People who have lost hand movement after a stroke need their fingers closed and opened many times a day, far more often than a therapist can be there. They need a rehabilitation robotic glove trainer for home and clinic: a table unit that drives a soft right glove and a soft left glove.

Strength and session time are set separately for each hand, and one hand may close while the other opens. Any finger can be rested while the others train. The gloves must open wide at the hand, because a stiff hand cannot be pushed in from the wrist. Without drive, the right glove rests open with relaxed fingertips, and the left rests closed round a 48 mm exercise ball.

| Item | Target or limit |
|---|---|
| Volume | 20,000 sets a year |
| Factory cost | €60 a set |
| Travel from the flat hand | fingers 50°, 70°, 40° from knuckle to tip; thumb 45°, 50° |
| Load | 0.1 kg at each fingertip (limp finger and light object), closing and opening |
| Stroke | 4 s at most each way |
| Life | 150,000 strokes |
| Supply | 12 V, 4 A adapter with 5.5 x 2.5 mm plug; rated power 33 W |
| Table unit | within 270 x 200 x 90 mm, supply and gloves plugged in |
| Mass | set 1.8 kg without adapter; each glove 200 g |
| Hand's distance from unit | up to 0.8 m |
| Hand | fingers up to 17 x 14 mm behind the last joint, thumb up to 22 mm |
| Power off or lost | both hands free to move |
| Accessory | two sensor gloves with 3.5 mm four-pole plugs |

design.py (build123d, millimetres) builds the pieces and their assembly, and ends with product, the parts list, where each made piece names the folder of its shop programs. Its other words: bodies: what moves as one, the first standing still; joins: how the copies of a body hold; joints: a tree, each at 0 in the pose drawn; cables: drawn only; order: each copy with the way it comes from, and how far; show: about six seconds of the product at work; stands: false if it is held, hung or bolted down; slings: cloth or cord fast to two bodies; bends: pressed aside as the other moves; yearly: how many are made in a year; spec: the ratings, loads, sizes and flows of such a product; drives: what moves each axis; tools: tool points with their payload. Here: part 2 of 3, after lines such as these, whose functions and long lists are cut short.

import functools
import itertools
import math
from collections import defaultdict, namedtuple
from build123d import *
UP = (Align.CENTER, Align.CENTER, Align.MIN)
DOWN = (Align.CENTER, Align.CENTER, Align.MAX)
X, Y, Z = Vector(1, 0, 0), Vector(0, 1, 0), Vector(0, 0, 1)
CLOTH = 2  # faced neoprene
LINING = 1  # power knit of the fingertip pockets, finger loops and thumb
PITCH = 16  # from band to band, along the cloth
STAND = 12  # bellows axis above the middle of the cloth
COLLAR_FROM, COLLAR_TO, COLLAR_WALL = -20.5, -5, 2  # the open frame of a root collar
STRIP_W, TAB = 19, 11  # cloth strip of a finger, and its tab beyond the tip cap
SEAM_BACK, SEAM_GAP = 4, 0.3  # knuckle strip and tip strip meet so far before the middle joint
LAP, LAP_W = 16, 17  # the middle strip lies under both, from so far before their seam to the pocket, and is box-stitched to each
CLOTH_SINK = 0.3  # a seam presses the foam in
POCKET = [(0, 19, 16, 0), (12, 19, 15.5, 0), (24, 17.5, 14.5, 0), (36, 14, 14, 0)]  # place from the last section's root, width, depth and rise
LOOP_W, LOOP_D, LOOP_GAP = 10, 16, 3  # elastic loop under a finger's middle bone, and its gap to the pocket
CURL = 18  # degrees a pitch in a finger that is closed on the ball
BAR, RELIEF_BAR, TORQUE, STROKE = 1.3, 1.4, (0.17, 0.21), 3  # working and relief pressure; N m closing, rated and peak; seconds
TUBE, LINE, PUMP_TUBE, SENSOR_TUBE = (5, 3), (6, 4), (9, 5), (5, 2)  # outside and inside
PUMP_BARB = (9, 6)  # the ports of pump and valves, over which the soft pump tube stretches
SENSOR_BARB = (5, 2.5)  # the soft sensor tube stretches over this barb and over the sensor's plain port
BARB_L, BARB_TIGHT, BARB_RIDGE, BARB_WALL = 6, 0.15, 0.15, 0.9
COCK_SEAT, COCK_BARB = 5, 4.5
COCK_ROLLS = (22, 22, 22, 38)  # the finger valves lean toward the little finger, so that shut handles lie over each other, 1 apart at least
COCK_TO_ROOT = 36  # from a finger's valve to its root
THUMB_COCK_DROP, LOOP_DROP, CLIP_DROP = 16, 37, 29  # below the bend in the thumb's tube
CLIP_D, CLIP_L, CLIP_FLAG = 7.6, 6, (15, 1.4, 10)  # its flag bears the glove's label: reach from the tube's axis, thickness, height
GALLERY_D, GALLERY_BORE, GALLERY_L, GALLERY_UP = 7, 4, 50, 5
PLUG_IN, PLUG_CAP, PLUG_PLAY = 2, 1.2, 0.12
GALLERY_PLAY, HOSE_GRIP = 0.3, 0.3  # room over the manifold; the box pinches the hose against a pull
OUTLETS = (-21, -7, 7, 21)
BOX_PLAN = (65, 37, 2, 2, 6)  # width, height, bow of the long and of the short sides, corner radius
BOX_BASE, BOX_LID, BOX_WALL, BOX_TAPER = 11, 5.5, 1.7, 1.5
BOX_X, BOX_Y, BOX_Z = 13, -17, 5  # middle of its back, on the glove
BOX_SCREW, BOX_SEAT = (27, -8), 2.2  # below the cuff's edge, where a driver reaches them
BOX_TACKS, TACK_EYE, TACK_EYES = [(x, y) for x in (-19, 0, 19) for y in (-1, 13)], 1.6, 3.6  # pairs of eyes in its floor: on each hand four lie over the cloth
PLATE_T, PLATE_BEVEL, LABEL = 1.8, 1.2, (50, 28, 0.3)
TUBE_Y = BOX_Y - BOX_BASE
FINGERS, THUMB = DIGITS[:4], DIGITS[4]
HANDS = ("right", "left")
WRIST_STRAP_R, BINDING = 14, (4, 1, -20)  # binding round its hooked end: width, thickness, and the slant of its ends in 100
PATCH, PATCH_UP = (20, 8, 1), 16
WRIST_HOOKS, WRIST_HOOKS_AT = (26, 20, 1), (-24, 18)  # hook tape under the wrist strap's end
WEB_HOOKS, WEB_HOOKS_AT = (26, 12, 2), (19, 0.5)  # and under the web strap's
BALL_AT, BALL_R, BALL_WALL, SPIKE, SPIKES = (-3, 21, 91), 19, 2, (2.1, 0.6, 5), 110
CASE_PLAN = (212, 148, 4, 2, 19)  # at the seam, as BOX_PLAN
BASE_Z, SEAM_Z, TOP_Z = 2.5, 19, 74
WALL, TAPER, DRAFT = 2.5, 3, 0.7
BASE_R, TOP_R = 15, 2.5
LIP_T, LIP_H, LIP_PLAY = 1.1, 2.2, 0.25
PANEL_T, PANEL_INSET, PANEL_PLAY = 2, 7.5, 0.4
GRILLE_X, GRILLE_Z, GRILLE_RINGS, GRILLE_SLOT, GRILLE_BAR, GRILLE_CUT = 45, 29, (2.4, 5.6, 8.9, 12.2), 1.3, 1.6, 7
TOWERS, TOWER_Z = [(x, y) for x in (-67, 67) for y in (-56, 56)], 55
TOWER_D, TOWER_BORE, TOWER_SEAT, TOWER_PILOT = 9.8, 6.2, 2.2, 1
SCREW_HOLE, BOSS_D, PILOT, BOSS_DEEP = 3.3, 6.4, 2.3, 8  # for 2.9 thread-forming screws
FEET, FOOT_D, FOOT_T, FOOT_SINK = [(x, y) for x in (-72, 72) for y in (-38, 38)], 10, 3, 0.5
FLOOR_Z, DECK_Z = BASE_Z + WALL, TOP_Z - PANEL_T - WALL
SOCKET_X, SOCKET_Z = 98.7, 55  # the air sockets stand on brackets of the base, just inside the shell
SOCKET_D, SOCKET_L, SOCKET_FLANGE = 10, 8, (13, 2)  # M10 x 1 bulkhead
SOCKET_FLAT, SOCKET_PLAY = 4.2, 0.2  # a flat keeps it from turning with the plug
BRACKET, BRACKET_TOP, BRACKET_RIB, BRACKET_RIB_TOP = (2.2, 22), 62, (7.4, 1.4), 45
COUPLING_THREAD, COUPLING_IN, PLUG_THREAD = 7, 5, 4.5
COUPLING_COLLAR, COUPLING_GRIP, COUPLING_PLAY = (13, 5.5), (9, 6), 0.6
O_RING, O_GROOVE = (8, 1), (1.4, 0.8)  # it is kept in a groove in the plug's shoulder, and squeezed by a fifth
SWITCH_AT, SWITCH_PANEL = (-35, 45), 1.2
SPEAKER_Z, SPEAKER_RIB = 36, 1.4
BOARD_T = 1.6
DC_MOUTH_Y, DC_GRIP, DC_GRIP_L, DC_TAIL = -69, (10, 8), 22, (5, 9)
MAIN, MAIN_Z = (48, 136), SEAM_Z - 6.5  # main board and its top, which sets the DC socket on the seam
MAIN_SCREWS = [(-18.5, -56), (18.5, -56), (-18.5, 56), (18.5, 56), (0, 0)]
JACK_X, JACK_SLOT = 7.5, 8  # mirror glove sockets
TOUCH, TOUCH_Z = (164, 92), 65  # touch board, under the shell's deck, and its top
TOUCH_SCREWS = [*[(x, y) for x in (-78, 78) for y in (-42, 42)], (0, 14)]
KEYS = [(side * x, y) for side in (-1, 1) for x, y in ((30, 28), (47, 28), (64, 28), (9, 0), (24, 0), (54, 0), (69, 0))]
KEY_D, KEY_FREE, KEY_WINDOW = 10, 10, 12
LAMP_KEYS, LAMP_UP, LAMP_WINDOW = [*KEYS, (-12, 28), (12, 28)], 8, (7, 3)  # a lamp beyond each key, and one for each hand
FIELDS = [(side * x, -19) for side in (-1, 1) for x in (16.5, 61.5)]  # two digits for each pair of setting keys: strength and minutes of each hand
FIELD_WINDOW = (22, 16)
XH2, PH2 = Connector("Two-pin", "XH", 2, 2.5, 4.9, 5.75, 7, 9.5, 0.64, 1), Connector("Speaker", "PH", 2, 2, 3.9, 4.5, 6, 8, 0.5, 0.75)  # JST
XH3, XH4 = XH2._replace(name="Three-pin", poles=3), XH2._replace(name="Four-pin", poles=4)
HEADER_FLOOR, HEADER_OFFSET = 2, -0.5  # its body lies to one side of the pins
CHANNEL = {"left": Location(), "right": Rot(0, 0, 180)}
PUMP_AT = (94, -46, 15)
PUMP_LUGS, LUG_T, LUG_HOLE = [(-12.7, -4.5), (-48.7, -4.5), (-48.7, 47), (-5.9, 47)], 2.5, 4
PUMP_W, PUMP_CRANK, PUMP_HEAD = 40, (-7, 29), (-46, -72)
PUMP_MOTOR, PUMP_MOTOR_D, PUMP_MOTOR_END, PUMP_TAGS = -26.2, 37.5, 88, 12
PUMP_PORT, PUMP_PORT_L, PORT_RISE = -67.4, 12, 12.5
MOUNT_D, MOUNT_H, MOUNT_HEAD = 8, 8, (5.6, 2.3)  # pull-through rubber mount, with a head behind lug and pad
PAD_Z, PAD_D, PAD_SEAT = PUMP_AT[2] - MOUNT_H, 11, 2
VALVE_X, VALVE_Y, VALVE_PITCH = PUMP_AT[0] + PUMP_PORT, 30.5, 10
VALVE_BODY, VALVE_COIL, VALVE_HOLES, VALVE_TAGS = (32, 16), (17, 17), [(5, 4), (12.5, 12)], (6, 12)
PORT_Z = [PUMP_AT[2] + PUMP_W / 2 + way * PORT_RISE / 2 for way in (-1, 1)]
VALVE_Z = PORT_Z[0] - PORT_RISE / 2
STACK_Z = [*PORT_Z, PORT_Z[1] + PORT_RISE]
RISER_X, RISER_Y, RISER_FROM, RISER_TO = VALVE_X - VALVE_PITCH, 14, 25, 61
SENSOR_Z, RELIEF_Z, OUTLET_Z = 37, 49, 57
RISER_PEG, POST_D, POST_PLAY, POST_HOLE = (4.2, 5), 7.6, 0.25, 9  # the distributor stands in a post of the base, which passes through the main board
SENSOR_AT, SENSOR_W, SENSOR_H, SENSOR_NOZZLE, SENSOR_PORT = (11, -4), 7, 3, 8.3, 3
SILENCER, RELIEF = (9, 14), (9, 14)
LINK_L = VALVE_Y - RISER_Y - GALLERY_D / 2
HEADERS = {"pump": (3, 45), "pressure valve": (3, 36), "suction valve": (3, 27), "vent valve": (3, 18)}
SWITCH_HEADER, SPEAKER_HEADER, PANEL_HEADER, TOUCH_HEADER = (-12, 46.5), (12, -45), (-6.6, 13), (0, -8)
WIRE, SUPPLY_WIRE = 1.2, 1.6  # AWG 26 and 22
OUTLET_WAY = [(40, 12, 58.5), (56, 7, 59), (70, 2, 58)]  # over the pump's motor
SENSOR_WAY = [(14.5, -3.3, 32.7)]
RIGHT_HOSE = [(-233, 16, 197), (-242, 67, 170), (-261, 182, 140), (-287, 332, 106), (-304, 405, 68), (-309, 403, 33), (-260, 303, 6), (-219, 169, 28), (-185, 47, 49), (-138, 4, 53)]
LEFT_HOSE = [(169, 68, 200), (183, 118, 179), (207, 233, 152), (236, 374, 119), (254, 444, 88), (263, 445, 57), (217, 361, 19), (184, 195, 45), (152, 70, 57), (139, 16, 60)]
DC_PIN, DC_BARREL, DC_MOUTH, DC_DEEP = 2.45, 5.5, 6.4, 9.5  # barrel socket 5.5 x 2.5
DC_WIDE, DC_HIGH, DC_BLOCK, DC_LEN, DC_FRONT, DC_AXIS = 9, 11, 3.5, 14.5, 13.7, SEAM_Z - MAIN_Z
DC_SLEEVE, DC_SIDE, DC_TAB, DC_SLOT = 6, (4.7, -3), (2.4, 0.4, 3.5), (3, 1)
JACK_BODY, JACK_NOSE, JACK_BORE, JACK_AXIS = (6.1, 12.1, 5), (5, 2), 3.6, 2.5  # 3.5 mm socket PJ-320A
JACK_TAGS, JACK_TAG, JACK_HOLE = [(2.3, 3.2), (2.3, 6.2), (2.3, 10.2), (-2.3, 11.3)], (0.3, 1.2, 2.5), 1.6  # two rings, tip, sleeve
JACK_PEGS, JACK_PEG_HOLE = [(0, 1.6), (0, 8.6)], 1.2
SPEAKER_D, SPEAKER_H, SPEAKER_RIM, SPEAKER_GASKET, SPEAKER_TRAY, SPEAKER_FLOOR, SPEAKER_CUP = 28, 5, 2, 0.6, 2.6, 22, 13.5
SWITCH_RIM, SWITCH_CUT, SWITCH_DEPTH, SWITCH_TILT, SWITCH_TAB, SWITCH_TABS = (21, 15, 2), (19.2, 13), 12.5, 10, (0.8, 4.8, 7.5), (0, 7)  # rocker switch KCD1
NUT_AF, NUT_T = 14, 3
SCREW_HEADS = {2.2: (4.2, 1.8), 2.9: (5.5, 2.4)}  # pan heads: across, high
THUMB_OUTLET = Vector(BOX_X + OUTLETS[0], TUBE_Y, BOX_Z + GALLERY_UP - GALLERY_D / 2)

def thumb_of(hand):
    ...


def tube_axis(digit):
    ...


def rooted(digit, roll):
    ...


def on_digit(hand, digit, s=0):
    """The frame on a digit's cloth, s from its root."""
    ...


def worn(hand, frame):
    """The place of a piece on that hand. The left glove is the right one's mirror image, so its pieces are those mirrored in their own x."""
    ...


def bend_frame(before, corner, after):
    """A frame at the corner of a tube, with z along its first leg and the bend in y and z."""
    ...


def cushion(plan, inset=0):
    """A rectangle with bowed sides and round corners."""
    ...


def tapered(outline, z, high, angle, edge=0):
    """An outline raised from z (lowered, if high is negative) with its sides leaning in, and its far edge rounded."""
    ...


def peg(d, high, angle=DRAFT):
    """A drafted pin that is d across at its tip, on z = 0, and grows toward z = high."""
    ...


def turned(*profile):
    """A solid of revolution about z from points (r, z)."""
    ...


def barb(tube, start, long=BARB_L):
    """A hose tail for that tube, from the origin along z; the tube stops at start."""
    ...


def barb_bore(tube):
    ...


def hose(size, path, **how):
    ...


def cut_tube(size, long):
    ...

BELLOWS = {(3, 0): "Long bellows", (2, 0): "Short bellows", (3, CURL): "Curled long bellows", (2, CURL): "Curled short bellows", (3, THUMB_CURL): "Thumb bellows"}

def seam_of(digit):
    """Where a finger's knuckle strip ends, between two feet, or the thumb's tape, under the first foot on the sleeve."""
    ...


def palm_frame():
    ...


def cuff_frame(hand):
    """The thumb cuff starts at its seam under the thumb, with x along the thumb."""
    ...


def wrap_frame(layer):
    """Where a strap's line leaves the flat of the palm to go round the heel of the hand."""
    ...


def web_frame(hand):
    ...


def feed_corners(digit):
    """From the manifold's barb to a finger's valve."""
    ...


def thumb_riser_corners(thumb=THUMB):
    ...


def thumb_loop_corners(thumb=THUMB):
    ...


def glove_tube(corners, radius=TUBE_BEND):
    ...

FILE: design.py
def make_index_tube():
    return glove_tube(feed_corners(FINGERS[0]))


def make_middle_tube():
    return glove_tube(feed_corners(FINGERS[1]))


def make_ring_tube():
    return glove_tube(feed_corners(FINGERS[2]))


def make_little_tube():
    return glove_tube(feed_corners(FINGERS[3]))


def make_thumb_tube():
    corners = thumb_loop_corners()
    return glove_tube(corners, (Vector(corners[2]) - Vector(corners[1])).length / 2 - 0.2)


def make_thumb_riser_tube():
    return glove_tube(thumb_riser_corners())


def make_riser_tube():
    return cut_tube(TUBE, COCK_TO_ROOT - COCK_SEAT + COLLAR_TO - COLLAR_WALL - 0.2)


def make_tube_clip():
    """A ring on the thumb's tube, with a flag toward +y."""
    reach, thick, high = CLIP_FLAG
    with BuildPart() as clip:
        Cylinder(CLIP_D / 2, CLIP_L)
        Hole(TUBE[0] / 2 - 0.1)
        chamfer(clip.edges().filter_by(GeomType.CIRCLE), 0.3)
        with BuildSketch():
            with Locations((0, reach)):
                Rectangle(thick, reach - CLIP_D / 2 + 0.6, align=(Align.CENTER, Align.MAX))
        extrude(amount=high / 2, taper=DRAFT, both=True)
    return clip.part


MANIFOLD_BARBS = [*[(y, 1, TUBE) for y in OUTLETS], (OUTLETS[0], -1, TUBE), (OUTLETS[3], -1, LINE)]  # place, way, tube
GALLERY_ENDS = [Rot(turn, 0, 0) * Pos(0, 0, GALLERY_L / 2) for turn in (90, -90)]


def gallery(long):
    """A drafted bore that runs from its mouth on z = 0 downward."""
    with BuildPart() as bore:
        Cone(GALLERY_BORE / 2 - long * math.tan(math.radians(0.5)), GALLERY_BORE / 2, long, align=DOWN)
    return bore.part


def make_manifold():
    """A gallery along y: four fingers above, thumb and supply hose below."""
    with BuildPart() as manifold:
        Cylinder(GALLERY_D / 2, GALLERY_L, rotation=(90, 0, 0))
        for y, way, tube in MANIFOLD_BARBS:
            with Locations(Pos(0, y, 0) * Rot(90 - way * 90, 0, 0)):
                add(barb(tube, GALLERY_D / 2))
        for y, way, tube in MANIFOLD_BARBS:
            with Locations(Pos(0, y, 0) * Rot(90 - way * 90, 0, 0)):
                Cylinder(barb_bore(tube) / 2, 20, align=UP, mode=Mode.SUBTRACT)
        with Locations(*GALLERY_ENDS):
            add(gallery(GALLERY_L / 2), mode=Mode.SUBTRACT)
    return manifold.part


def make_gallery_plug():
    r = GALLERY_BORE / 2 - PLUG_PLAY
    return turned((0, -PLUG_IN), (r - 0.3, -PLUG_IN), (r, 0.3 - PLUG_IN), (r, 0), (GALLERY_D / 2 - 0.4, 0), (GALLERY_D / 2 - 0.4, PLUG_CAP), (0, PLUG_CAP))


def box_notches():
    """Ways for the tubes along the seam between base and lid. Either lower one pinches the hose, for either hand."""
    with BuildPart() as notches:
        for x, way, _ in MANIFOLD_BARBS:
            with Locations(Pos(x, 10 * way, BOX_BASE) * Rot(-90 * way, 0, 0)):
                Cylinder(TUBE[0] / 2 + 0.4 if way > 0 else LINE[0] / 2 - HOSE_GRIP, 20, align=UP)
    return notches.part


BOX_SCREWS = [(way * BOX_SCREW[0], BOX_SCREW[1]) for way in (-1, 1)]
BOX_TOWER = BOX_SEAT + BOX_WALL  # the lid's bosses stand on this height


def make_box_base():
    with BuildPart() as base:
        add(tapered(cushion(BOX_PLAN), BOX_BASE, -BOX_BASE, BOX_TAPER, 2))
        add(tapered(cushion(BOX_PLAN, BOX_WALL), BOX_BASE, BOX_WALL - BOX_BASE, BOX_TAPER, 0.6), mode=Mode.SUBTRACT)
        with Locations(*[(x, y, BOX_TOWER + 0.8) for x, y in BOX_SCREWS]):
            add(peg(8.4, 1 - BOX_TOWER - 0.8))
            Cylinder(2.55, 0.8, align=DOWN, mode=Mode.SUBTRACT)  # locates the lid
        with BuildSketch(Plane.XY.offset(1)):  # cradles of the manifold
            with Locations(*[(x, GALLERY_UP) for x in (-14, 14)]):
                Rectangle(1.3, GALLERY_D + 3)
        extrude(amount=BOX_BASE - 2, taper=DRAFT)
        with Locations(Pos(0, GALLERY_UP, BOX_BASE) * Rot(0, 90, 0)):
            Cylinder(GALLERY_D / 2, GALLERY_L, mode=Mode.SUBTRACT)
        with Locations(*[Pos(x, y, 0) * Rot(180, 0, 0) for x, y in BOX_SCREWS]):
            CounterBoreHole(1.25, 2.35, BOX_SEAT, BOX_BASE)
        with Locations(*BOX_TACKS):
            with GridLocations(TACK_EYES, 0, 2, 1):
                Cylinder(TACK_EYE / 2, BOX_WALL, align=UP, mode=Mode.SUBTRACT)
        add(box_notches(), mode=Mode.SUBTRACT)
    return base.part


def make_box_lid():
    """In the base's frame."""
    roof = BOX_BASE + GALLERY_D / 2 + GALLERY_PLAY
    with BuildPart() as lid:
        add(tapered(cushion(BOX_PLAN), BOX_BASE, BOX_LID, BOX_TAPER))
        add(tapered(cushion(BOX_PLAN, BOX_WALL), BOX_BASE, roof - BOX_BASE, BOX_TAPER, 0.6), mode=Mode.SUBTRACT)
        with Locations((0, GALLERY_UP, roof + 0.4)):  # room for the manifold's gate mark
            add(peg(4, -1, 30), mode=Mode.SUBTRACT)
        with Locations(*[(x, y, BOX_TOWER) for x, y in BOX_SCREWS]):
            add(peg(4.7, roof - BOX_TOWER + 0.5, 0.5))
        with Locations(*[(x, y, roof - 1) for x, y in BOX_SCREWS]):
            add(peg(1.65, BOX_TOWER - roof + 1, 0.5), mode=Mode.SUBTRACT)
        add(box_notches(), mode=Mode.SUBTRACT)
    return lid.part


def make_face_plate():
    with BuildPart() as plate:
        add(tapered(cushion(BOX_PLAN, 0.4), 0, PLATE_T, 2))
        chamfer(plate.faces().sort_by(Axis.Z)[-1].edges(), PLATE_BEVEL)
        with BuildSketch(Plane.XY.offset(PLATE_T)):
            RectangleRounded(*LABEL[:2], 1.5)
        extrude(amount=-LABEL[2], mode=Mode.SUBTRACT)
    return plate.part


def make_ball():
    root, tip, long = SPIKE
    golden = 180 * (3 - math.sqrt(5))
    with BuildPart() as ball:
        Sphere(BALL_R)
        with Locations(*[Rot(0, 0, golden * (k + 0.3)) * Rot(0, math.degrees(math.acos(1 - (2 * k + 1) / SPIKES)), 0) * Pos(0, 0, BALL_R - 0.5) for k in range(SPIKES)]):
            Cone(root, tip, long + 0.5, align=UP)
        Sphere(BALL_R - BALL_WALL, mode=Mode.SUBTRACT)
    return ball.part


# ---------------------------------------------------------------- the table unit's case
def on_wall(side, along, z, inset=0):
    """A frame on the shell's face, with z outward and y up; side is the outward direction in plan, along counts in x or y."""
    wide, deep, bow_long, bow_short, _ = CASE_PLAN
    radius, half = (wide**2 / (8 * bow_long), deep / 2) if side[1] else (deep**2 / (8 * bow_short), wide / 2)
    out, across = Vector(*side, 0), Vector(abs(side[1]), abs(side[0]), 0)
    reach = radius - (z - SEAM_Z) * math.tan(math.radians(TAPER))
    ray = (out * math.sqrt(reach**2 - along**2) + across * along) / reach
    normal = ray * math.cos(math.radians(TAPER)) + Vector(0, 0, math.sin(math.radians(TAPER)))
    return Location(Plane(out * (half - radius) + ray * reach + Vector(0, 0, z) - normal * inset, Vector(0, 0, 1).cross(ray), normal))


FRONT, BACK = (0, -1), (0, 1)


def shell_body(inset, top, edge=0):
    return tapered(cushion(CASE_PLAN, inset), SEAM_Z, top - SEAM_Z, TAPER, edge)


def grille_slots():
    with BuildSketch() as slots:
        for r in GRILLE_RINGS[::-1]:
            Circle(r + GRILLE_SLOT / 2)
            Circle(r - GRILLE_SLOT / 2, mode=Mode.SUBTRACT)
        Rectangle(GRILLE_BAR, 40, mode=Mode.SUBTRACT)
        with Locations((0, -GRILLE_CUT)):
            Rectangle(40, 10, align=(Align.CENTER, Align.MAX), mode=Mode.SUBTRACT)
    return slots.sketch


def grille_cuts(reach=10):
    with BuildPart() as cuts:
        with BuildSketch(Plane.XZ.offset(CASE_PLAN[1] / 2 - 2.5 * WALL)):
            with Locations((-GRILLE_X, GRILLE_Z), (GRILLE_X, GRILLE_Z)):
                add(grille_slots())
        extrude(amount=reach)
    return cuts.part


def dc_way(reach=14):
    """The way for the supply plug's grip, half in the shell and half in the base."""
    with BuildPart() as way:
        with BuildSketch(Plane.XZ.offset(-DC_MOUTH_Y)):
            with Locations((0, SEAM_Z)):
                Circle(DC_GRIP[0] / 2 + 0.3)
        extrude(amount=reach)
    return way.part


def deck_windows():
    """The deck backs the top panel all over, but for the key pads and the light of lamps and digits"""
    with BuildSketch() as windows:
        with Locations(*KEYS):
            Circle(KEY_WINDOW / 2)
        with Locations(*[(x, y + LAMP_UP - LAMP_WINDOW[1] / 2) for x, y in LAMP_KEYS]):
            SlotOverall(*LAMP_WINDOW, rotation=90)
        with Locations(*FIELDS):
            RectangleRounded(*FIELD_WINDOW, 1)
    return windows.sketch


def make_shell():
    with BuildPart() as shell:
        add(shell_body(0, TOP_Z, TOP_R))
        add(shell_body(WALL, DECK_Z, WALL / 4), mode=Mode.SUBTRACT)
        add(shell_body(WALL - LIP_T - LIP_PLAY, SEAM_Z + LIP_H + LIP_PLAY), mode=Mode.SUBTRACT)
        with Locations(*[(x, y, TOWER_Z) for x, y in TOWERS]):
            add(peg(BOSS_D, DECK_Z - TOWER_Z + 1))
        with Locations(*[(x, y, TOUCH_Z) for x, y in TOUCH_SCREWS]):
            add(peg(BOSS_D, DECK_Z - TOUCH_Z + 1))
        for x in (GRILLE_X + way * (SPEAKER_D + SPEAKER_RIB + 1) / 2 for way in (-1, 1)):  # ribs that locate the speaker
            with BuildSketch(Plane(on_wall(FRONT, x, (SPEAKER_Z + DECK_Z) / 2 - 2, WALL - 0.5))):
                Trapezoid(SPEAKER_RIB + 0.5, DECK_Z - SPEAKER_Z + 6, 89.4, rotation=180)
            extrude(amount=-2)
        add(tapered(cushion(CASE_PLAN, PANEL_INSET), TOP_Z, -PANEL_T, 1), mode=Mode.SUBTRACT)
        with BuildSketch(Plane.XY.offset(DECK_Z)):
            add(deck_windows())
        extrude(amount=WALL, mode=Mode.SUBTRACT)
        with Locations(*[(x, y, DECK_Z - 1) for x, y in TOWERS]):
            add(peg(PILOT - 0.1, TOWER_Z - DECK_Z + 1, 0.5), mode=Mode.SUBTRACT)
        with Locations(*[(x, y, TOP_Z - PANEL_T) for x, y in TOUCH_SCREWS]):
            add(peg(PILOT - 0.1, TOUCH_Z - TOP_Z + PANEL_T, 0.5), mode=Mode.SUBTRACT)
        add(grille_cuts(), mode=Mode.SUBTRACT)
        add(dc_way(), mode=Mode.SUBTRACT)
        with BuildSketch(*[Plane.YZ.offset(way * (CASE_PLAN[0] / 2 - WALL)) for way in (-1, 1)]):
            with Locations((0, SOCKET_Z)):
                Circle(COUPLING_COLLAR[0] / 2 + COUPLING_PLAY)
        extrude(amount=2 * WALL, both=True, mode=Mode.SUBTRACT)
        with BuildSketch(Plane(on_wall(BACK, *SWITCH_AT, WALL - SWITCH_PANEL))):
            RectangleRounded(SWITCH_RIM[0] + 0.6, SWITCH_RIM[1] + 0.6, 1.2)
        extrude(amount=WALL, taper=-8, mode=Mode.SUBTRACT)
        with BuildSketch(Plane(on_wall(BACK, *SWITCH_AT, WALL + 0.5))):
            Rectangle(*SWITCH_CUT)
        extrude(amount=WALL, mode=Mode.SUBTRACT)
    return shell.part


def tray_body(inset):
    return tapered(cushion(CASE_PLAN, inset), SEAM_Z, BASE_Z + inset - SEAM_Z, TAPER, BASE_R - inset)


def jack_ways(reach=8):
    """Notches in the base's back for the plugs of the mirror gloves."""
    with BuildPart() as ways:
        with BuildSketch(Plane.XZ.offset(-MAIN[1] / 2 - reach)):
            with Locations(*[(x, MAIN_Z + JACK_AXIS) for x in (-JACK_X, JACK_X)]):
                Circle(JACK_SLOT / 2)
                Trapezoid(JACK_SLOT + 1, 9, 86.8, rotation=180, align=(Align.CENTER, Align.MAX))
        extrude(amount=reach)
    return ways.part


def both_channels(points):
    return [(way * x, way * y) for way in (1, -1) for x, y in points]


PUMP_PADS = [(PUMP_AT[0] + x, PUMP_AT[1] + y) for x, y in PUMP_LUGS]
VALVE_SCREWS = [(VALVE_X + x, VALVE_Y + y) for x, y in VALVE_HOLES]
BOSSES = [(MAIN_SCREWS, MAIN_Z - BOARD_T), (both_channels(VALVE_SCREWS), VALVE_Z)]


VALVE_CORE = VALVE_Z - BOSS_DEEP - 2
POSTS, POST_FLOOR = both_channels([(RISER_X, RISER_Y)]), RISER_FROM - RISER_PEG[1] - 0.5
POST_CORE = POST_FLOOR - 2


def tower_bores():
    with BuildPart() as bores:
        with Locations(*[(x, y, TOWER_Z - TOWER_SEAT) for x, y in TOWERS]):
            add(peg(TOWER_BORE, BASE_Z - TOWER_Z))
        with Locations(*[(x, y, VALVE_CORE) for x, y in both_channels(VALVE_SCREWS)]):  # the tall bosses are cored from below
            add(peg(BOSS_D - 3, BASE_Z - VALVE_CORE))
        with Locations(*[(x, y, PAD_Z - PAD_SEAT) for x, y in both_channels(PUMP_PADS)]):
            add(peg(TOWER_BORE, BASE_Z - PAD_Z))
        with Locations(*[(x, y, POST_CORE) for x, y in POSTS]):
            add(peg(POST_D - 3.2, BASE_Z - POST_CORE))
    return bores.part


def socket_bracket():
    """A ribbed blade with a slot that takes an air socket by its flat."""
    (thick, wide), foot, slope = BRACKET, FLOOR_Z - 1, math.tan(math.radians(0.5))
    middle = SOCKET_X - thick / 2
    with BuildPart() as bracket:
        with BuildSketch(Plane.XY.offset(BRACKET_TOP)):
            with Locations((middle, 0)):
                Rectangle(thick - 2 * slope * (BRACKET_TOP - SOCKET_Z + SOCKET_FLANGE[0] / 2), wide)
        extrude(amount=foot - BRACKET_TOP, taper=-0.5)
        with BuildSketch(Plane.XY.offset(BRACKET_RIB_TOP)):
            with Locations(*[(middle, way * wide / 2) for way in (-1, 1)]):
                Rectangle(*BRACKET_RIB)
        extrude(amount=foot - BRACKET_RIB_TOP, taper=-0.5)
        with BuildSketch(Plane.YZ.offset(middle)):
            with Locations((0, SOCKET_Z)):
                Circle(SOCKET_D / 2 + SOCKET_PLAY)
                Rectangle(SOCKET_D + 2 * SOCKET_PLAY, SOCKET_D, align=(Align.CENTER, Align.MIN))
                with Locations((SOCKET_FLAT + SOCKET_PLAY, 0)):
                    Rectangle(SOCKET_D, 2 * SOCKET_D, align=(Align.MIN, Align.CENTER), mode=Mode.SUBTRACT)
        extrude(amount=thick, both=True, mode=Mode.SUBTRACT)
        add(tray_body(WALL / 2) + shell_body(WALL, TOP_Z), mode=Mode.INTERSECT)
    return bracket.part


def make_base_tray():
    with BuildPart() as tray:
        add(tray_body(0))
        add(tray_body(WALL), mode=Mode.SUBTRACT)
        with BuildPart():
            add(shell_body(WALL - LIP_T, SEAM_Z + LIP_H))
            add(tapered(cushion(CASE_PLAN, WALL), SEAM_Z, LIP_H, -1), mode=Mode.SUBTRACT)
        with Locations(*[(x, y, TOWER_Z + TOWER_PILOT) for x, y in TOWERS]):
            add(peg(TOWER_D, FLOOR_Z - 1 - TOWER_Z - TOWER_PILOT))
            add(peg(BOSS_D + 0.7, -TOWER_PILOT, -10), mode=Mode.SUBTRACT)  # locates the shell's boss
            Cylinder(SCREW_HOLE / 2, 10, mode=Mode.SUBTRACT)
        with Locations(*[(x, y, PAD_Z) for x, y in both_channels(PUMP_PADS)]):  # pads under the pumps' mounts
            add(peg(PAD_D, FLOOR_Z - 1 - PAD_Z))
            Cylinder(LUG_HOLE / 2, 10, mode=Mode.SUBTRACT)
        with Locations(*CHANNEL.values()):
            add(socket_bracket())
        with Locations(*[(x, y, RISER_FROM) for x, y in POSTS]):
            add(peg(POST_D, FLOOR_Z - 1 - RISER_FROM))
            add(peg(RISER_PEG[0] + POST_PLAY + 1, -0.6, -40), mode=Mode.SUBTRACT)
        with Locations(*[(x, y, POST_FLOOR) for x, y in POSTS]):
            add(peg(RISER_PEG[0] + POST_PLAY, RISER_FROM - POST_FLOOR, 0.5), mode=Mode.SUBTRACT)
        for points, top in BOSSES:
            with Locations(*[(x, y, top) for x, y in points]):
                add(peg(BOSS_D, FLOOR_Z - 1 - top))
            deep = min(top - FLOOR_Z + 1, BOSS_DEEP + 0.5)
            with Locations(*[(x, y, top - deep) for x, y in points]):
                add(peg(PILOT - 0.1, deep, 0.5), mode=Mode.SUBTRACT)
        add(tower_bores(), mode=Mode.SUBTRACT)
        with Locations(*[(x, y, BASE_Z + FOOT_SINK) for x, y in FEET]):
            add(peg(FOOT_D + 0.4, -1, 3), mode=Mode.SUBTRACT)
        add(dc_way(), mode=Mode.SUBTRACT)
        add(jack_ways(), mode=Mode.SUBTRACT)
    return tray.part


def panel_outline():
    return cushion(CASE_PLAN, PANEL_INSET + PANEL_PLAY)


def make_top_panel():
    with BuildPart() as top:
        with BuildSketch():
            add(panel_outline())
        extrude(amount=PANEL_T)
    return top.part


def make_foot():
    with BuildPart() as foot:
        Cone(FOOT_D / 2 - 0.8, FOOT_D / 2, FOOT_T, align=DOWN)
    return foot.part

def pan_screw(d, long, point):
    across, high = SCREW_HEADS[d]
    with BuildPart() as screw:
        add(turned((0, -long), ((d - point) / 2, -long), (d / 2, point - long), (d / 2, 0), (across / 2, 0), (across / 2, 0.55 * high), (across / 3, high), (0, high)))
        with BuildSketch(Plane.XY.offset(high)):
            Rectangle(0.55 * across, 0.13 * across)
            Rectangle(0.13 * across, 0.55 * across)
        extrude(amount=-0.55 * high, mode=Mode.SUBTRACT)
    return screw.part


def tapping_screw(d, long):
    return pan_screw(d, long, 0.8 * d)


def make_box_screw():
    return tapping_screw(2.2, 9.5)


def make_board_screw():
    return tapping_screw(2.9, 8)


def make_case_screw():
    return tapping_screw(2.9, 13)


def make_valve_screw():
    return tapping_screw(2.9, 45)


# ---------------------------------------------------------------- the air channels
def make_pump():
    """Diaphragm pump on its side: crank case, lugs, and head with two ports"""
    near, crank_l = PUMP_CRANK
    with BuildPart() as pump:
        with BuildSketch():
            Polygon((near, 0), (near, crank_l), (PUMP_HEAD[0], crank_l), (PUMP_HEAD[0], PUMP_W), (PUMP_HEAD[1], PUMP_W), (PUMP_HEAD[1], 0), align=None)
        extrude(amount=PUMP_W)
        fillet(pump.edges().filter_by(Axis.X), 2)
        with BuildSketch():
            for x, y in PUMP_LUGS:
                with Locations((x, y + (3 if y < 0 else -9))):
                    RectangleRounded(9.6, 15.6 if y < 0 else 28, 3)
            with Locations(*PUMP_LUGS):
                Circle(LUG_HOLE / 2, mode=Mode.SUBTRACT)
        extrude(amount=LUG_T)
        with BuildSketch(Plane.YZ.offset(PUMP_HEAD[1])):  # the head's ribs, and the sinks of its screws
            with Locations((PUMP_W / 2, PUMP_W / 2)):
                with GridLocations(0, 4.5, 1, 5):
                    SlotOverall(PUMP_W - 6, 2.4)
                with GridLocations(PUMP_W - 8, PUMP_W - 8, 2, 2):
                    Circle(2.9)
        extrude(amount=1.2, mode=Mode.SUBTRACT)
        with Locations(*[Pos(PUMP_PORT, PUMP_W, z - PUMP_AT[2]) * Rot(-90, 0, 0) for z in PORT_Z]):
            add(barb(PUMP_BARB, 0, PUMP_PORT_L))
            Cylinder(1.75, 2 * PUMP_PORT_L, mode=Mode.SUBTRACT)
    return pump.part


def make_pump_motor():
    long, r = PUMP_MOTOR_END - PUMP_CRANK[1], PUMP_MOTOR_D / 2
    with BuildPart() as motor:
        add(turned((0, 0), (r - 1.5, 0), (r - 1.5, 4), (r, 4), (r, long - 21), (r - 1, long - 21), (r - 1, long - 1), (r - 2, long), (6.5, long), (6.5, long + 3), (0, long + 3)))
        with Locations(*[(0, way * PUMP_TAGS, long) for way in (-1, 1)]):
            Box(3.8, 0.5, 8)
    return motor.part


def make_pump_mount():
    """As fitted, with its two pulling tails cut off."""
    (across, high), neck = MOUNT_HEAD, LUG_HOLE / 2
    with BuildPart() as mount:
        Cylinder(MOUNT_D / 2, MOUNT_H, align=UP)
        for place, grip in ((Pos(0, 0, MOUNT_H), LUG_T), (Rot(180, 0, 0), PAD_SEAT)):
            with Locations(place):
                add(turned((0, 0), (neck, 0), (neck, grip), (across / 2, grip), (neck - 0.5, grip + high), (0, grip + high)))
    return mount.part


VALVE_PORTS = [(-VALVE_PITCH, LINE), (0, PUMP_BARB), (VALVE_PITCH, LINE)]  # glove, pump, room


def solenoid_valve(ports=VALVE_PORTS):
    """Ports toward -y, coil behind. A middle port is open to the glove's or to the room's."""
    wide, deep = VALVE_BODY
    with BuildPart() as valve:
        with Locations((0, deep / 2, 0)):
            Box(wide, deep, PORT_RISE)
        with Locations((0, deep + VALVE_COIL[1] / 2, 0)):
            Box(*VALVE_COIL, PORT_RISE - 0.6)
        fillet(valve.edges().filter_by(Axis.Z), 1)
        with Locations(*[(-VALVE_COIL[0] / 2, deep + y, 0) for y in VALVE_TAGS]):
            Box(4, 1.5, 0.5)
        with Locations(*VALVE_HOLES):
            Hole(SCREW_HOLE / 2)
        for x, tube in ports:
            with Locations(Pos(x, 0, 0) * Rot(90, 0, 0)):
                add(barb(tube, 0))
                Cylinder(barb_bore(LINE) / 2, 2 * BARB_L, mode=Mode.SUBTRACT)
    return valve.part


def make_pressure_valve():
    """On the pump's outlet: to the room without current, to the glove with it."""
    return solenoid_valve()


def make_suction_valve():
    """On the pump's inlet: from the glove without current, from the room with it."""
    return solenoid_valve()


def make_vent_valve():
    """Opens the glove to the room without current, both ways."""
    return solenoid_valve(VALVE_PORTS[::2])


def make_silencer():
    with BuildPart() as silencer:
        Cylinder(SILENCER[0] / 2, SILENCER[1], align=UP)
        fillet(silencer.edges().sort_by(Axis.Z)[-1], 2)
        Cylinder(LINE[1] / 2, SILENCER[1] - 3, align=UP, mode=Mode.SUBTRACT)
    return silencer.part


def make_relief_valve():
    across, long = RELIEF
    with BuildPart() as relief:
        Cylinder(across / 2, long, align=DOWN)
        chamfer(relief.edges().filter_by(GeomType.CIRCLE), 1)
        add(barb(LINE, 0))
        Cylinder(barb_bore(LINE) / 2, 2 * BARB_L, mode=Mode.SUBTRACT)
        with Locations((0, 0, 4 - long)):  # vents
            Cylinder(0.8, across + 1, rotation=(90, 0, 0), mode=Mode.SUBTRACT)
    return relief.part


RISER_BARBS = [*[(z, (-90, 0, 0), LINE) for z in STACK_Z], (RELIEF_Z, (90, 0, 0), LINE), (SENSOR_Z, (90, 0, 0), SENSOR_BARB), (OUTLET_Z, (0, 90, 0), LINE)]
RISER_FLOOR, RISER_PEG_BORE = 1.3, 1.8


def riser_port(k):
    """Where a tube stops on the distributor's k-th barb."""
    z, turn, _ = RISER_BARBS[k]
    return Location((RISER_X, RISER_Y, z), turn) * Pos(0, 0, GALLERY_D / 2)


def make_distributor():
    """Joins the three valves, the relief valve, the pressure sensor and the outlet, and stands on a peg."""
    r, long = RISER_PEG[0] / 2, RISER_PEG[1]
    with BuildPart() as riser:
        with Locations((0, 0, RISER_FROM)):
            Cylinder(GALLERY_D / 2, RISER_TO - RISER_FROM, align=UP)
            add(turned((0, -long), (r - 0.5, -long), (r, 0.5 - long), (r, 0), (0, 0)))
            Cylinder(RISER_PEG_BORE / 2, long, align=DOWN, mode=Mode.SUBTRACT)
        for z, turn, tube in RISER_BARBS:
            with Locations(Location((0, 0, z), turn)):
                add(barb(tube, GALLERY_D / 2))
        for z, turn, tube in RISER_BARBS:
            with Locations(Location((0, 0, z), turn)):
                Cylinder(barb_bore(tube) / 2, GALLERY_D / 2 + BARB_L, align=UP, mode=Mode.SUBTRACT)
        with Locations((0, 0, RISER_TO)):
            add(gallery(RISER_TO - RISER_FROM - RISER_FLOOR), mode=Mode.SUBTRACT)
    return riser.part


def make_pump_tube():
    return cut_tube(PUMP_TUBE, VALVE_Y - PUMP_AT[1] - PUMP_W)


def make_link_tube():
    return cut_tube(LINE, LINK_L)


SOCKET = Location(Plane((SOCKET_X, 0, SOCKET_Z), -Z, X))


def laid_hose(start, points, end, size=LINE, straight=BARB_L):
    """A hose that leaves the frame start along its z, passes the points, and arrives at the frame end against its z."""
    leaves, arrives = (start * Pos(0, 0, straight)).position, (end * Pos(0, 0, BARB_L)).position
    with BuildLine() as path:
        Line(start.position, leaves)
        Spline(leaves, *points, arrives, tangents=(Plane(start).z_dir, -Plane(end).z_dir), tangent_scalars=(1, 1))
        Line(arrives, end.position)
    return hose(size, path.wire(), is_frenet=True)


def make_sensor_tube():
    return laid_hose(riser_port(-2), SENSOR_WAY, Pos(*SENSOR_AT, MAIN_Z + SENSOR_H), SENSOR_TUBE)


def make_outlet_tube():
    return laid_hose(riser_port(-1), OUTLET_WAY, SOCKET * Pos(0, 0, -SOCKET_L) * Rot(180, 0, 0))


def make_air_socket():
    across, high = SOCKET_FLANGE
    with BuildPart() as socket:
        add(turned((0, -SOCKET_L), (SOCKET_D / 2 - 0.5, -SOCKET_L), (SOCKET_D / 2, 0.5 - SOCKET_L), (SOCKET_D / 2, 0), (across / 2, 0), (across / 2, high - 0.3), (across / 2 - 0.3, high), (0, high)))
        with Locations((0, SOCKET_FLAT, 0)):
            Box(SOCKET_D, SOCKET_D, SOCKET_L, align=(Align.CENTER, Align.MIN, Align.MAX), mode=Mode.SUBTRACT)
        with Locations(Pos(0, 0, -SOCKET_L) * Rot(180, 0, 0)):
            add(barb(LINE, 0))
        with Locations((0, 0, high)):
            CounterBoreHole(barb_bore(LINE) / 2, COUPLING_THREAD / 2, COUPLING_IN)
    return socket.part


def make_socket_nut():
    r = SOCKET_D / 2
    with BuildPart() as nut:
        add(turned((r + 0.2, 0), (0.58 * NUT_AF, 0), (0.58 * NUT_AF, NUT_T - 0.7), (0.49 * NUT_AF, NUT_T), (r + 0.2, NUT_T), (r, NUT_T - 0.2), (r, 0.2)))
        with BuildSketch():
            RegularPolygon(NUT_AF / 2, 6, major_radius=False)
        extrude(amount=NUT_T, mode=Mode.INTERSECT)
    return nut.part


def make_hose_plug():
    """Its collar passes through the shell, and screws down on the socket's face."""
    (collar, deep), (across, long) = COUPLING_COLLAR, COUPLING_GRIP
    with BuildPart() as plug:
        add(turned((0, -PLUG_THREAD), (COUPLING_THREAD / 2, -PLUG_THREAD), (COUPLING_THREAD / 2, 0), (collar / 2, 0), (collar / 2, deep - 0.6), (collar / 2 - 0.6, deep),
                   (across / 2, deep), (across / 2, deep + long - 2), (LINE[0] / 2 + 0.3, deep + long), (0, deep + long)))
        with BuildSketch():
            Circle(O_RING[0] / 2 + O_GROOVE[0])
            Circle(O_RING[0] / 2 + 0.04, mode=Mode.SUBTRACT)
        extrude(amount=O_GROOVE[1], mode=Mode.SUBTRACT)
        with Locations((0, 0, deep)):
            with PolarLocations(across / 2 + 0.2, 12):
                Cylinder(0.6, long, align=UP, mode=Mode.SUBTRACT)
        add(barb(LINE, deep + long))
        Hole(barb_bore(LINE) / 2)
    return plug.part


def make_o_ring():
    with BuildPart() as ring:
        Torus(sum(O_RING) / 2, O_RING[1] / 2)
    return ring.part


BOX = Pos(BOX_X, BOX_Y, BOX_Z) * Rot(90, 0, 0)  # on the glove: z out of the back of the hand, y toward the fingers
GALLERY = Pos(BOX_X, TUBE_Y, BOX_Z + GALLERY_UP)


def main_hose(hand, points):
    inlet = worn(hand, GALLERY * Pos(OUTLETS[3], 0, -GALLERY_D / 2) * Rot(180, 0, 0))
    outlet = CHANNEL[hand] * SOCKET * Pos(0, 0, SOCKET_FLANGE[1] + COUPLING_COLLAR[1] + COUPLING_GRIP[1])
    return laid_hose(inlet, points, outlet, straight=3 * BARB_L)


def make_right_hose():
    return main_hose("right", RIGHT_HOSE)


def make_left_hose():
    return main_hose("left", LEFT_HOSE)


# ---------------------------------------------------------------- boards and electric parts
DC_SOCKET = Pos(0, DC_MOUTH_Y + DC_FRONT, 0)
JACKS = [Pos(x, MAIN[1] / 2, 0) * Rot(0, 0, 180) for x in (-JACK_X, JACK_X)]
MAIN_HEADERS = {
    **{f"{hand} {use}": (CHANNEL[hand] * Pos(at) * Rot(0, 0, 90), XH2) for hand in HANDS for use, at in HEADERS.items()},
    "switch": (Pos(SWITCH_HEADER), XH3), "speaker": (Pos(SPEAKER_HEADER), PH2), "panel": (Pos(PANEL_HEADER), XH4),
}


def header_pins(kind):
    return [((k - (kind.poles - 1) / 2) * kind.pitch, 0) for k in range(kind.poles)]


def bare_board(size, screws, headers):
    with BuildSketch() as outline:
        RectangleRounded(*size, 2)
        with Locations(*screws):
            Circle(1.6, mode=Mode.SUBTRACT)
        for place, kind in headers:
            with Locations(*[place * Pos(pin) for pin in header_pins(kind)]):
                Circle(kind.hole / 2, mode=Mode.SUBTRACT)
    return outline.sketch


def make_main_board():
    with BuildPart() as board:
        with BuildSketch():
            add(bare_board(MAIN, MAIN_SCREWS, MAIN_HEADERS.values()))
            with Locations(*POSTS):
                Circle(POST_HOLE / 2, mode=Mode.SUBTRACT)
            with Locations(DC_SOCKET, DC_SOCKET * Pos(0, -DC_SLEEVE), DC_SOCKET * Pos(DC_SIDE) * Rot(0, 0, 90)):
                SlotOverall(*DC_SLOT, mode=Mode.SUBTRACT)
            for points, d in ((JACK_TAGS, JACK_HOLE), (JACK_PEGS, JACK_PEG_HOLE)):
                with Locations(*[jack * Pos(point) for jack in JACKS for point in points]):
                    Circle(d / 2, mode=Mode.SUBTRACT)
        extrude(amount=BOARD_T)
    return board.part


def make_touch_board():
    with BuildPart() as board:
        with BuildSketch():
            add(bare_board(TOUCH, TOUCH_SCREWS, [(Pos(TOUCH_HEADER), XH4)]))
        extrude(amount=BOARD_T)
    return board.part


def make_key_pad():
    """Conductive foam from a key's copper up to the panel, squeezed by 30% as fitted"""
    with BuildPart() as pad:
        Cylinder(KEY_D / 2, TOP_Z - PANEL_T - TOUCH_Z, align=UP)
    return pad.part


def header_room(kind, play=0):
    long, wide = (kind.poles - 1) * kind.pitch + kind.ends - 1.6, kind.wide - 1.55
    with BuildSketch() as room:
        with Locations((0, HEADER_OFFSET)):
            Rectangle(long - play, wide - play)
        with Locations((0, HEADER_OFFSET + (wide - play) / 2 + 0.3)):  # the key
            Rectangle(1.6 - play, 1.2)
    return room.sketch


def header(kind):
    with BuildPart() as socket:
        with Locations((0, HEADER_OFFSET, 0)):
            Box((kind.poles - 1) * kind.pitch + kind.ends, kind.wide, kind.high, align=UP)
        with BuildSketch(Plane.XY.offset(HEADER_FLOOR)):
            add(header_room(kind))
        extrude(amount=kind.high, mode=Mode.SUBTRACT)
        with Locations(*[(x, y, -3.4) for x, y in header_pins(kind)]):
            Box(kind.pin, kind.pin, kind.high + 2.4, align=UP)
    return socket.part


def lead_plug(kind):
    with BuildPart() as plug:
        with BuildSketch(Plane.XY.offset(HEADER_FLOOR)):
            add(header_room(kind, 0.04))
        extrude(amount=kind.mated - HEADER_FLOOR)
        with Locations(*[(x, y, HEADER_FLOOR) for x, y in header_pins(kind)]):
            Box(kind.pin - 0.06, kind.pin - 0.06, kind.high - HEADER_FLOOR, align=UP, mode=Mode.SUBTRACT)
    return plug.part


def make_two_pin_header():
    return header(XH2)


def make_three_pin_header():
    return header(XH3)


def make_four_pin_header():
    return header(XH4)


def make_speaker_header():
    return header(PH2)


def make_two_pin_plug():
    return lead_plug(XH2)


def make_three_pin_plug():
    return lead_plug(XH3)


def make_four_pin_plug():
    return lead_plug(XH4)


def make_speaker_plug():
    return lead_plug(PH2)


def make_pressure_sensor():
    with BuildPart() as sensor:
        Box(SENSOR_W, SENSOR_W, SENSOR_H, align=UP)
        Cylinder(SENSOR_PORT / 2, SENSOR_NOZZLE, align=UP)
        chamfer(sensor.faces().sort_by(Axis.Z)[-1].edges(), 0.3)
        with Locations((0, 0, SENSOR_H)):
            Cylinder(0.6, SENSOR_NOZZLE, align=UP, mode=Mode.SUBTRACT)
    return sensor.part


def make_dc_socket():
    wide, thick, long = DC_TAB
    with BuildPart() as socket:
        with Locations((0, DC_BLOCK / 2 - DC_FRONT, 0)):
            Box(DC_WIDE, DC_BLOCK, DC_HIGH, align=UP)
        with BuildSketch(Plane.XZ.offset(DC_FRONT - DC_LEN)):
            Rectangle(DC_WIDE, DC_AXIS, align=(Align.CENTER, Align.MIN))
            with Locations((0, DC_AXIS)):
                Circle(0.9 * (DC_HIGH - DC_AXIS))
        extrude(amount=DC_LEN - 1)
        with BuildSketch(Plane.XZ.offset(DC_FRONT)):
            with Locations((0, DC_AXIS)):
                Circle(DC_MOUTH / 2)
                Circle(DC_PIN / 2, mode=Mode.SUBTRACT)
        extrude(amount=-DC_DEEP, mode=Mode.SUBTRACT)
        with Locations(Pos(0, 0, -long), Pos(0, -DC_SLEEVE, -long), Pos(*DC_SIDE, -long) * Rot(0, 0, 90)):
            Box(wide, thick + 0.1, 2 * long, align=UP)
    return socket.part


def make_dc_plug():
    """The moulded end of the adapter's lead; its grip lies along z."""
    (thick, thin), (tail, tail_l) = DC_GRIP, DC_TAIL
    with BuildPart() as plug:
        add(turned((0, 0), (thick / 2 - 0.6, 0), (thick / 2, 0.6), (thick / 2, DC_GRIP_L / 2), (thin / 2, DC_GRIP_L - 2), (tail / 2, DC_GRIP_L), (tail / 2 - 0.5, DC_GRIP_L + tail_l), (0, DC_GRIP_L + tail_l)))
        with BuildSketch():
            Circle(DC_BARREL / 2)
            Circle(DC_PIN / 2, mode=Mode.SUBTRACT)
        extrude(amount=-DC_DEEP)
    return plug.part


def make_mirror_socket():
    with BuildPart() as jack:
        Box(*JACK_BODY, align=(Align.CENTER, Align.MIN, Align.MIN))
        with Locations(Pos(0, 0, JACK_AXIS) * Rot(90, 0, 0)):
            Cylinder(JACK_NOSE[0] / 2, JACK_NOSE[1], align=UP)
            Cylinder(JACK_BORE / 2, 2 * JACK_BODY[1] - 1, mode=Mode.SUBTRACT)
        with Locations(*JACK_PEGS):
            Cylinder(JACK_PEG_HOLE / 2 - 0.05, 1, align=DOWN)
        with Locations(*JACK_TAGS):
            Box(*JACK_TAG, align=DOWN)
    return jack.part


SPEAKER_PADS = [(x, -(SPEAKER_FLOOR + SPEAKER_CUP) / 4, -SPEAKER_TRAY - 1.3) for x in (-1.4, 1.4)]


def make_speaker():
    r, back = SPEAKER_D / 2, -SPEAKER_TRAY - 0.5
    with BuildPart() as speaker:
        cone = [(0, -0.6), (0.36 * SPEAKER_CUP, 0.8 - SPEAKER_TRAY), (r - SPEAKER_RIM, -SPEAKER_GASKET), (r - SPEAKER_RIM, 0), (r, 0)]
        basket = [(r, -1.1), (r - SPEAKER_RIM, -1.1), (SPEAKER_FLOOR / 2, back), (SPEAKER_CUP / 2, back), (SPEAKER_CUP / 2, -SPEAKER_H), (0, -SPEAKER_H)]
        add(turned(*cone, *basket))
        with Locations(*SPEAKER_PADS):
            Cylinder(1.1, 1, align=UP)
    return speaker.part


def make_switch_housing():
    cut_l, cut_w = SWITCH_CUT
    with BuildPart() as housing:
        Box(*SWITCH_RIM, align=UP)
        fillet(housing.edges().filter_by(Axis.Z), 1)
        chamfer(housing.faces().sort_by(Axis.Z)[-1].edges(), 0.5)
        Box(cut_l - 0.3, cut_w - 0.3, SWITCH_DEPTH, align=DOWN)
        with BuildSketch(Plane.XZ):  # snap wedges
            end = cut_l / 2 - 0.2
            Polygon((end, -0.8), (end, -0.65 * SWITCH_DEPTH), (end + 0.75, -2.9), align=None)
            mirror(about=Plane.YZ)
        extrude(amount=0.22 * cut_w, both=True)
        with Locations((0, 0, -4.6)):
            Box(cut_l - 2.3, cut_w - 1.7, SWITCH_DEPTH, align=UP, mode=Mode.SUBTRACT)
        with Locations((0, 0, SWITCH_RIM[2] / 2)):
            Cylinder(0.65, cut_w - 0.8, rotation=(90, 0, 0), mode=Mode.SUBTRACT)
        with Locations(*[(x, 0, -SWITCH_DEPTH) for x in SWITCH_TABS]):
            Box(*SWITCH_TAB, align=DOWN)
    return housing.part


def make_switch_rocker():
    r, top = SWITCH_CUT[0] / 2 - 1.3, SWITCH_RIM[2] / 2 + 0.3
    end = top + r * math.tan(math.radians(SWITCH_TILT))
    with BuildPart() as rocker:
        with BuildSketch(Plane.XZ):
            Circle(r)
            Polygon((0, top), (-r, end), (-r, -2), (r, -2), (r, end), align=None, mode=Mode.INTERSECT)
        extrude(amount=SWITCH_CUT[1] / 2 - 1, both=True)
        Cylinder(0.6, SWITCH_CUT[1] - 0.9, rotation=(90, 0, 0))
    return rocker.part


# ---------------------------------------------------------------- where each copy lies, what holds it, and when it goes in
PLACES, BODIES = defaultdict(list), defaultdict(list)
JOINS, JOINTS, DRIVES, SLINGS, BENDS, TOOLS, CABLES, FLOWS = [], [], [], [], [], [], [], []


def numbers(vector):
    return [round(v, 3) for v in vector]


def point(place, at=(0, 0, 0)):
    return numbers((place * Pos(at)).position)


def toward(place, way):
    return numbers(((place * Pos(way)).position - place.position).normalized())


def lay(piece, place, body=None, **joins):
    """Lays a copy and gives its name. joins: the copies that it is fast to, by the kind of join."""
    PLACES[piece].append(place)
    copy = f"{piece}-{len(PLACES[piece])}"
    if body:
        BODIES[body].append(copy)
    JOINS.extend([copy, other, kind] for kind, others in joins.items() for other in others)
    return copy


def step(copies, way, travel):
    return {"put": copies, "from": numbers(way), "travel": travel}


def put(steps, piece, place, way=Z, travel=30, body=None, **joins):
    """Lays a copy as the next step; it comes from way in its own frame."""
    copy = lay(piece, place, body, **joins)
    steps.append(step([copy], toward(place, way), travel))
    return copy


def grouped(name, steps, way, travel):
    return [{"group": name, "steps": steps}, step([f"@{name}"], way, travel)]


def hand_valve(steps, name, place, tube):
    """A finger's three-way valve, drawn open, on the tube before it."""
    body, spindle = lay("Hand valve body", place, press=[tube]), lay("Hand valve spindle", place, name)
    steps.append({"put": [body, spindle], "path": [numbers(Vector(toward(place, way)) * travel) for way, travel in ((Z, COCK_BARB + 0.5), (-Y, 30))]})
    JOINTS.append({"name": name, "type": "hinge", "on": "frame", "moves": name, "at": point(place), "axis": toward(place, Y), "range": [0, 90], "holds_by": [spindle, body]})
    return body


def links_of(hand, digit):
    """The hand, and the body beyond each joint of a digit."""
    return ["frame", *(f"{hand} {digit.name} {bone}" for bone in (*("proximal", "middle")[:len(digit.joints) - 1], "distal"))]


def stations(hand, digit):
    """Each holder's place along the cloth, whether it stands beyond the seam, and its body; the last goes with the cap."""
    links, curl = links_of(hand, digit), digit.curl[HANDS.index(hand)][0]
    for n in range(1, sum(digit.pitches)):
        beyond = n * PITCH > seam_of(digit)
        stays = 2 * n < digit.pitches[0] and curl < CURL
        yield n * PITCH, beyond, None if stays else links[-1 if n == sum(digit.pitches) - 1 else 1 + beyond]


def sling(steps, piece, place, way, travel, body, other, **joins):
    """Lays cloth that spans the joint between its body and another."""
    copy = put(steps, piece, place, way, travel, body, **joins)
    SLINGS.append([copy, other, body])
    return copy


def finger_cloth(steps, hand, digit, back):
    """Gives the cloth before and beyond the seam."""
    (frame, proximal, middle, distal), seam, curled = links_of(hand, digit), seam_of(digit), digit.curl[HANDS.index(hand)][1]

    def at(s):
        return worn(hand, on_digit(hand, digit, s))

    lap = sling(steps, "Curled middle strip" if curled else "Middle strip", at(seam - LAP) * Pos(0, (CLOTH + LINING) / 2 - CLOTH_SINK, 0), Y, 20, middle, proximal)
    knuckle = sling(steps, f"{hand.title()} {digit.name} knuckle strip", at(0), toward(at(0).inverse() * at(seam), -Y), 20, proximal, frame, sew=[lap, back])
    tip = sling(steps, "Curled tip strip" if curled else "Tip strip", at(seam + SEAM_GAP), -Y, 20, distal, middle, sew=[lap])
    sling(steps, "Finger loop", worn(hand, loop_frame(hand, digit)), Z, 20, middle, distal, sew=[tip, lap])
    sling(steps, "Fingertip pocket", at(sum(digit.pitches[:2]) * PITCH), Y, 20, distal, middle, sew=[tip, lap])
    return knuckle, tip


def thumb_cloth(steps, hand, digit, palm):
    (frame, proximal, distal), side = links_of(hand, digit), hand.title()
    sleeve = sling(steps, "Thumb sleeve", worn(hand, on_digit(hand, digit, digit.pitches[0] * PITCH)), Z, 20, distal, proximal)
    cuff = sling(steps, f"{side} thumb cuff", worn(hand, cuff_frame(hand)), Y, 30, proximal, frame, sew=[sleeve, palm])
    tape = sling(steps, f"{side} thumb tape", worn(hand, on_digit(hand, digit)) * Pos(0, (LINING - CLOTH) / 2, 0), -Y, 20, proximal, frame, sew=[sleeve, cuff, palm])
    return tape, sleeve


def sewn_digit(hand, digit, back, palm):
    """Cloth, collar, feet and cap are machine-sewn while nothing stands over them."""
    steps, root = [], worn(hand, rooted(digit, digit.collar_roll))
    cloth = finger_cloth(steps, hand, digit, back) if digit in FINGERS else thumb_cloth(steps, hand, digit, palm)
    collar = put(steps, "Root collar", root, -Y, 20, sew=[cloth[0], back])
    feet = [put(steps, "Holder foot", worn(hand, on_digit(hand, digit, s)), -Y, 20, body, sew=[cloth[beyond]]) for s, beyond, body in stations(hand, digit)]
    cap = put(steps, "Tip cap", worn(hand, on_digit(hand, digit, sum(digit.pitches) * PITCH)), -Y, 20, links_of(hand, digit)[-1], sew=[cloth[1]])
    if digit not in FINGERS:  # the first foot is tacked through to the neoprene over the ball of the thumb, which goes with the second
        JOINS.append([feet[0], palm, "sew"])
        BENDS.append([palm, feet[1]])
    return grouped(f"{hand} {digit.name}", steps, toward(root, -Y if digit in FINGERS else Z), 60), (collar, feet, cap)


def actuator(hand, digit, collar, feet, cap):
    """The sections are bonded end to end and leak-tested aside. The tube is laid on the feet, sprung onto the collar and into the cap, and the bands snap over it."""
    tube, links, seat, s = [], links_of(hand, digit), collar, 0
    for k, (pitches, curl, (joint, swing)) in enumerate(zip(digit.pitches, digit.curl[HANDS.index(hand)], digit.joints)):
        name, bent = f"{hand} {digit.name} {joint}", pitches * curl
        start, middle, end = (worn(hand, on_digit(hand, digit, s + part * pitches * PITCH)) for part in (0, 0.5, 1))
        section = lay(BELLOWS[pitches, curl], middle, links[k + 1], glue=[seat])
        tube.append(step([section], toward(start, Z), 15))
        JOINTS.append({"name": name, "type": "hinge", "on": links[k], "moves": links[k + 1], "at": point(middle), "axis": toward(middle, -X), "range": [-bent, swing - bent], "flexes": section})
        DRIVES.append({"joint": name, "by": [seat, section], "rated": TORQUE[0], "peak": TORQUE[1], "speed": round(swing / STROKE)})
        seat, s = section, s + pitches * PITCH
    JOINS.append([cap, seat, "glue"])
    steps = grouped(f"{hand} {digit.name} tube", tube, toward(worn(hand, on_digit(hand, digit, s / 2)), -Y), 40)
    for (at, _, body), foot in zip(stations(hand, digit), feet):
        put(steps, "Holder", worn(hand, on_digit(hand, digit, at)), -Y, 20, body, snap=[foot])
    TOOLS.append({"on": cap, "at": point(end, (0, POCKET[-1][2] / 2, 0)), "payload_kg": 0.1})
    valve = f"{hand} {digit.name} valve"
    mouth = point(CHANNEL[hand] * Pos(RISER_X, RISER_Y, RELIEF_Z))  # in the distributor, behind the solenoid valves
    FLOWS.append({"of": "air", "bar": BAR, "in": mouth, "out": point(end, (0, -STAND, -2)), "open": {valve: 0}, "shut": {valve: 90}, "bore": 1.4})
    return steps


def loop_frame(hand, digit):
    """Where the loop's round part starts; the loop lies just behind the pocket's mouth."""
    strip = on_digit(hand, digit, PITCH * sum(digit.pitches[:2]) - LOOP_W / 2 - LOOP_GAP)
    return strip * Location(Plane(((LINING - STRIP_W) / 2, CLOTH / 2 - CLOTH_SINK + LOOP_D - STRIP_W / 2, 0), Z, Y))


def glove(hand):
    steps, side, thumb = [], hand.title(), thumb_of(hand)
    on = functools.partial(worn, hand)
    back = put(steps, f"{side} back panel", on(Location()))
    palm = put(steps, f"{side} palm panel", on(palm_frame()), Y, sew=[back])  # on the thumb's side only: the glove opens at its slit
    # Both panels are faced with loop cloth. Wrist strap and palm strap are one flap, sewn to the back panel, whose hook tape closes the slit on the palm.
    # The web strap is sewn to the palm, and its hook tape holds on the back.
    flap = []
    wrist = put(flap, f"{side} wrist strap", on(wrap_frame(0)), -Y, sew=[back])
    put(flap, "Wrist hook tape", on(wrap_frame(0) * Pos(WRIST_HOOKS_AT[1], (CLOTH + WRIST_HOOKS[2]) / 2, WRIST_HOOKS_AT[0])), Y, 10, sew=[wrist])
    steps += grouped(f"{hand} flap", flap, toward(on(wrap_frame(0)), -Y), 30)
    flip = Rot(0, 0, 180 * (hand == "left"))
    put(steps, "Strap binding", on(wrap_frame(0) * Pos(0, -(CLOTH + BINDING[1]) / 2, 0)) * flip, Y if hand == "left" else -Y, sew=[wrist])
    across = put(steps, f"{side} palm strap", on(wrap_frame(1)), -Y, sew=[wrist])
    put(steps, "Palm tab", on(wrap_frame(1) * Pos(0, -(CLOTH + LINING) / 2, 0)) * flip, Y if hand == "left" else -Y, sew=[across])
    strap = []
    web = put(strap, f"{side} web strap", on(web_frame(hand)), sew=[palm])
    put(strap, "Strap patch", on(web_frame(hand) * Pos(0, -(CLOTH + PATCH[2]) / 2, PATCH_UP)), -Y, sew=[web])
    put(strap, "Web hook tape", on(web_frame(hand) * Pos(WEB_HOOKS_AT[1], (CLOTH + WEB_HOOKS[2]) / 2, WEB_HOOKS_AT[0])), Y, 10, sew=[web])
    steps += grouped(f"{hand} web strap", strap, toward(on(web_frame(hand)), Z), 60)
    sewn = {}
    for digit in (*FINGERS, thumb):
        group, sewn[digit.name] = sewn_digit(hand, digit, back, palm)
        steps += group

    air = []
    manifold = put(air, "Manifold", on(GALLERY * Rot(0, 0, -90)))
    for end in GALLERY_ENDS:
        put(air, "Gallery plug", PLACES["Manifold"][-1] * end, weld=[manifold])
    feeds = []
    for digit in FINGERS:
        feeds.append(put(air, f"{digit.name.title()} tube", on(bend_frame(*feed_corners(digit))), press=[manifold]))
    loop = put(air, "Thumb tube", on(bend_frame(*thumb_loop_corners(thumb)[:3])), press=[manifold])
    line = lay(f"{side} hose", Location(), press=[manifold])
    air.append(step([line], toward(on(GALLERY), -Z), 15))
    put(steps, "Box base", on(BOX), Z, 40, sew=[back])  # with four bar tacks, while it is open
    steps += grouped(f"{hand} manifold", air, toward(on(BOX), Z), 30)
    lid = put(steps, "Box lid", on(BOX))
    for x, y in BOX_SCREWS:
        put(steps, "Box screw", on(BOX * Pos(x, y, BOX_SEAT) * Rot(180, 0, 0)), Z, 15)
    put(steps, "Face plate", on(BOX * Pos(0, 0, BOX_BASE + BOX_LID)), glue=[lid])

    thumb_line = Pos(thumb.start) * Rot(0, 0, -90)
    inward = THUMB_OUTLET - Vector(thumb.start)
    put(steps, "Tube clip", on(Location(Plane(Vector(thumb.start) - Z * CLIP_DROP, inward.cross(Z), Z))), Z, 20, press=[loop])
    valve = hand_valve(steps, f"{hand} thumb valve", on(thumb_line * Pos(0, 0, -THUMB_COCK_DROP)), loop)
    put(steps, "Thumb riser tube", on(bend_frame(*thumb_riser_corners(thumb))), -Y, 10, press=[valve, sewn[thumb.name][0]])
    for digit, feed, roll in zip(FINGERS, feeds, COCK_ROLLS):
        place = on(tube_axis(digit) * Pos(0, 0, digit.reach - COCK_TO_ROOT) * Rot(0, 0, roll))
        valve = hand_valve(steps, f"{hand} {digit.name} valve", place, feed)
        put(steps, "Riser tube", place * Pos(0, 0, COCK_SEAT), -Y, 20, press=[valve, sewn[digit.name][0]])
    for digit in (*FINGERS, thumb):
        steps += actuator(hand, digit, *sewn[digit.name])
    return steps, line


def wire(colour, *stations, d=WIRE):
    """stations: (place, point, way) along a lead."""
    CABLES.append({"d": d, "finish": f"{colour} plastic", "through": [["frame", point(place, at), toward(place, way)] for place, at, way in stations]})


def plug_top(place, kind, k):
    """Where a wire enters the k-th way of a lead's plug."""
    return place, (*header_pins(kind)[k], kind.mated), -Z


ON_MAIN, ON_TOUCH = Pos(0, 0, MAIN_Z), Pos(*TOUCH_HEADER, TOUCH_Z - BOARD_T) * Rot(180, 0, 0)
SPEAKER, SWITCH = on_wall(FRONT, GRILLE_X, SPEAKER_Z, WALL), on_wall(BACK, *SWITCH_AT, WALL - SWITCH_PANEL)
LEAD_COLOURS = ("red", "black")
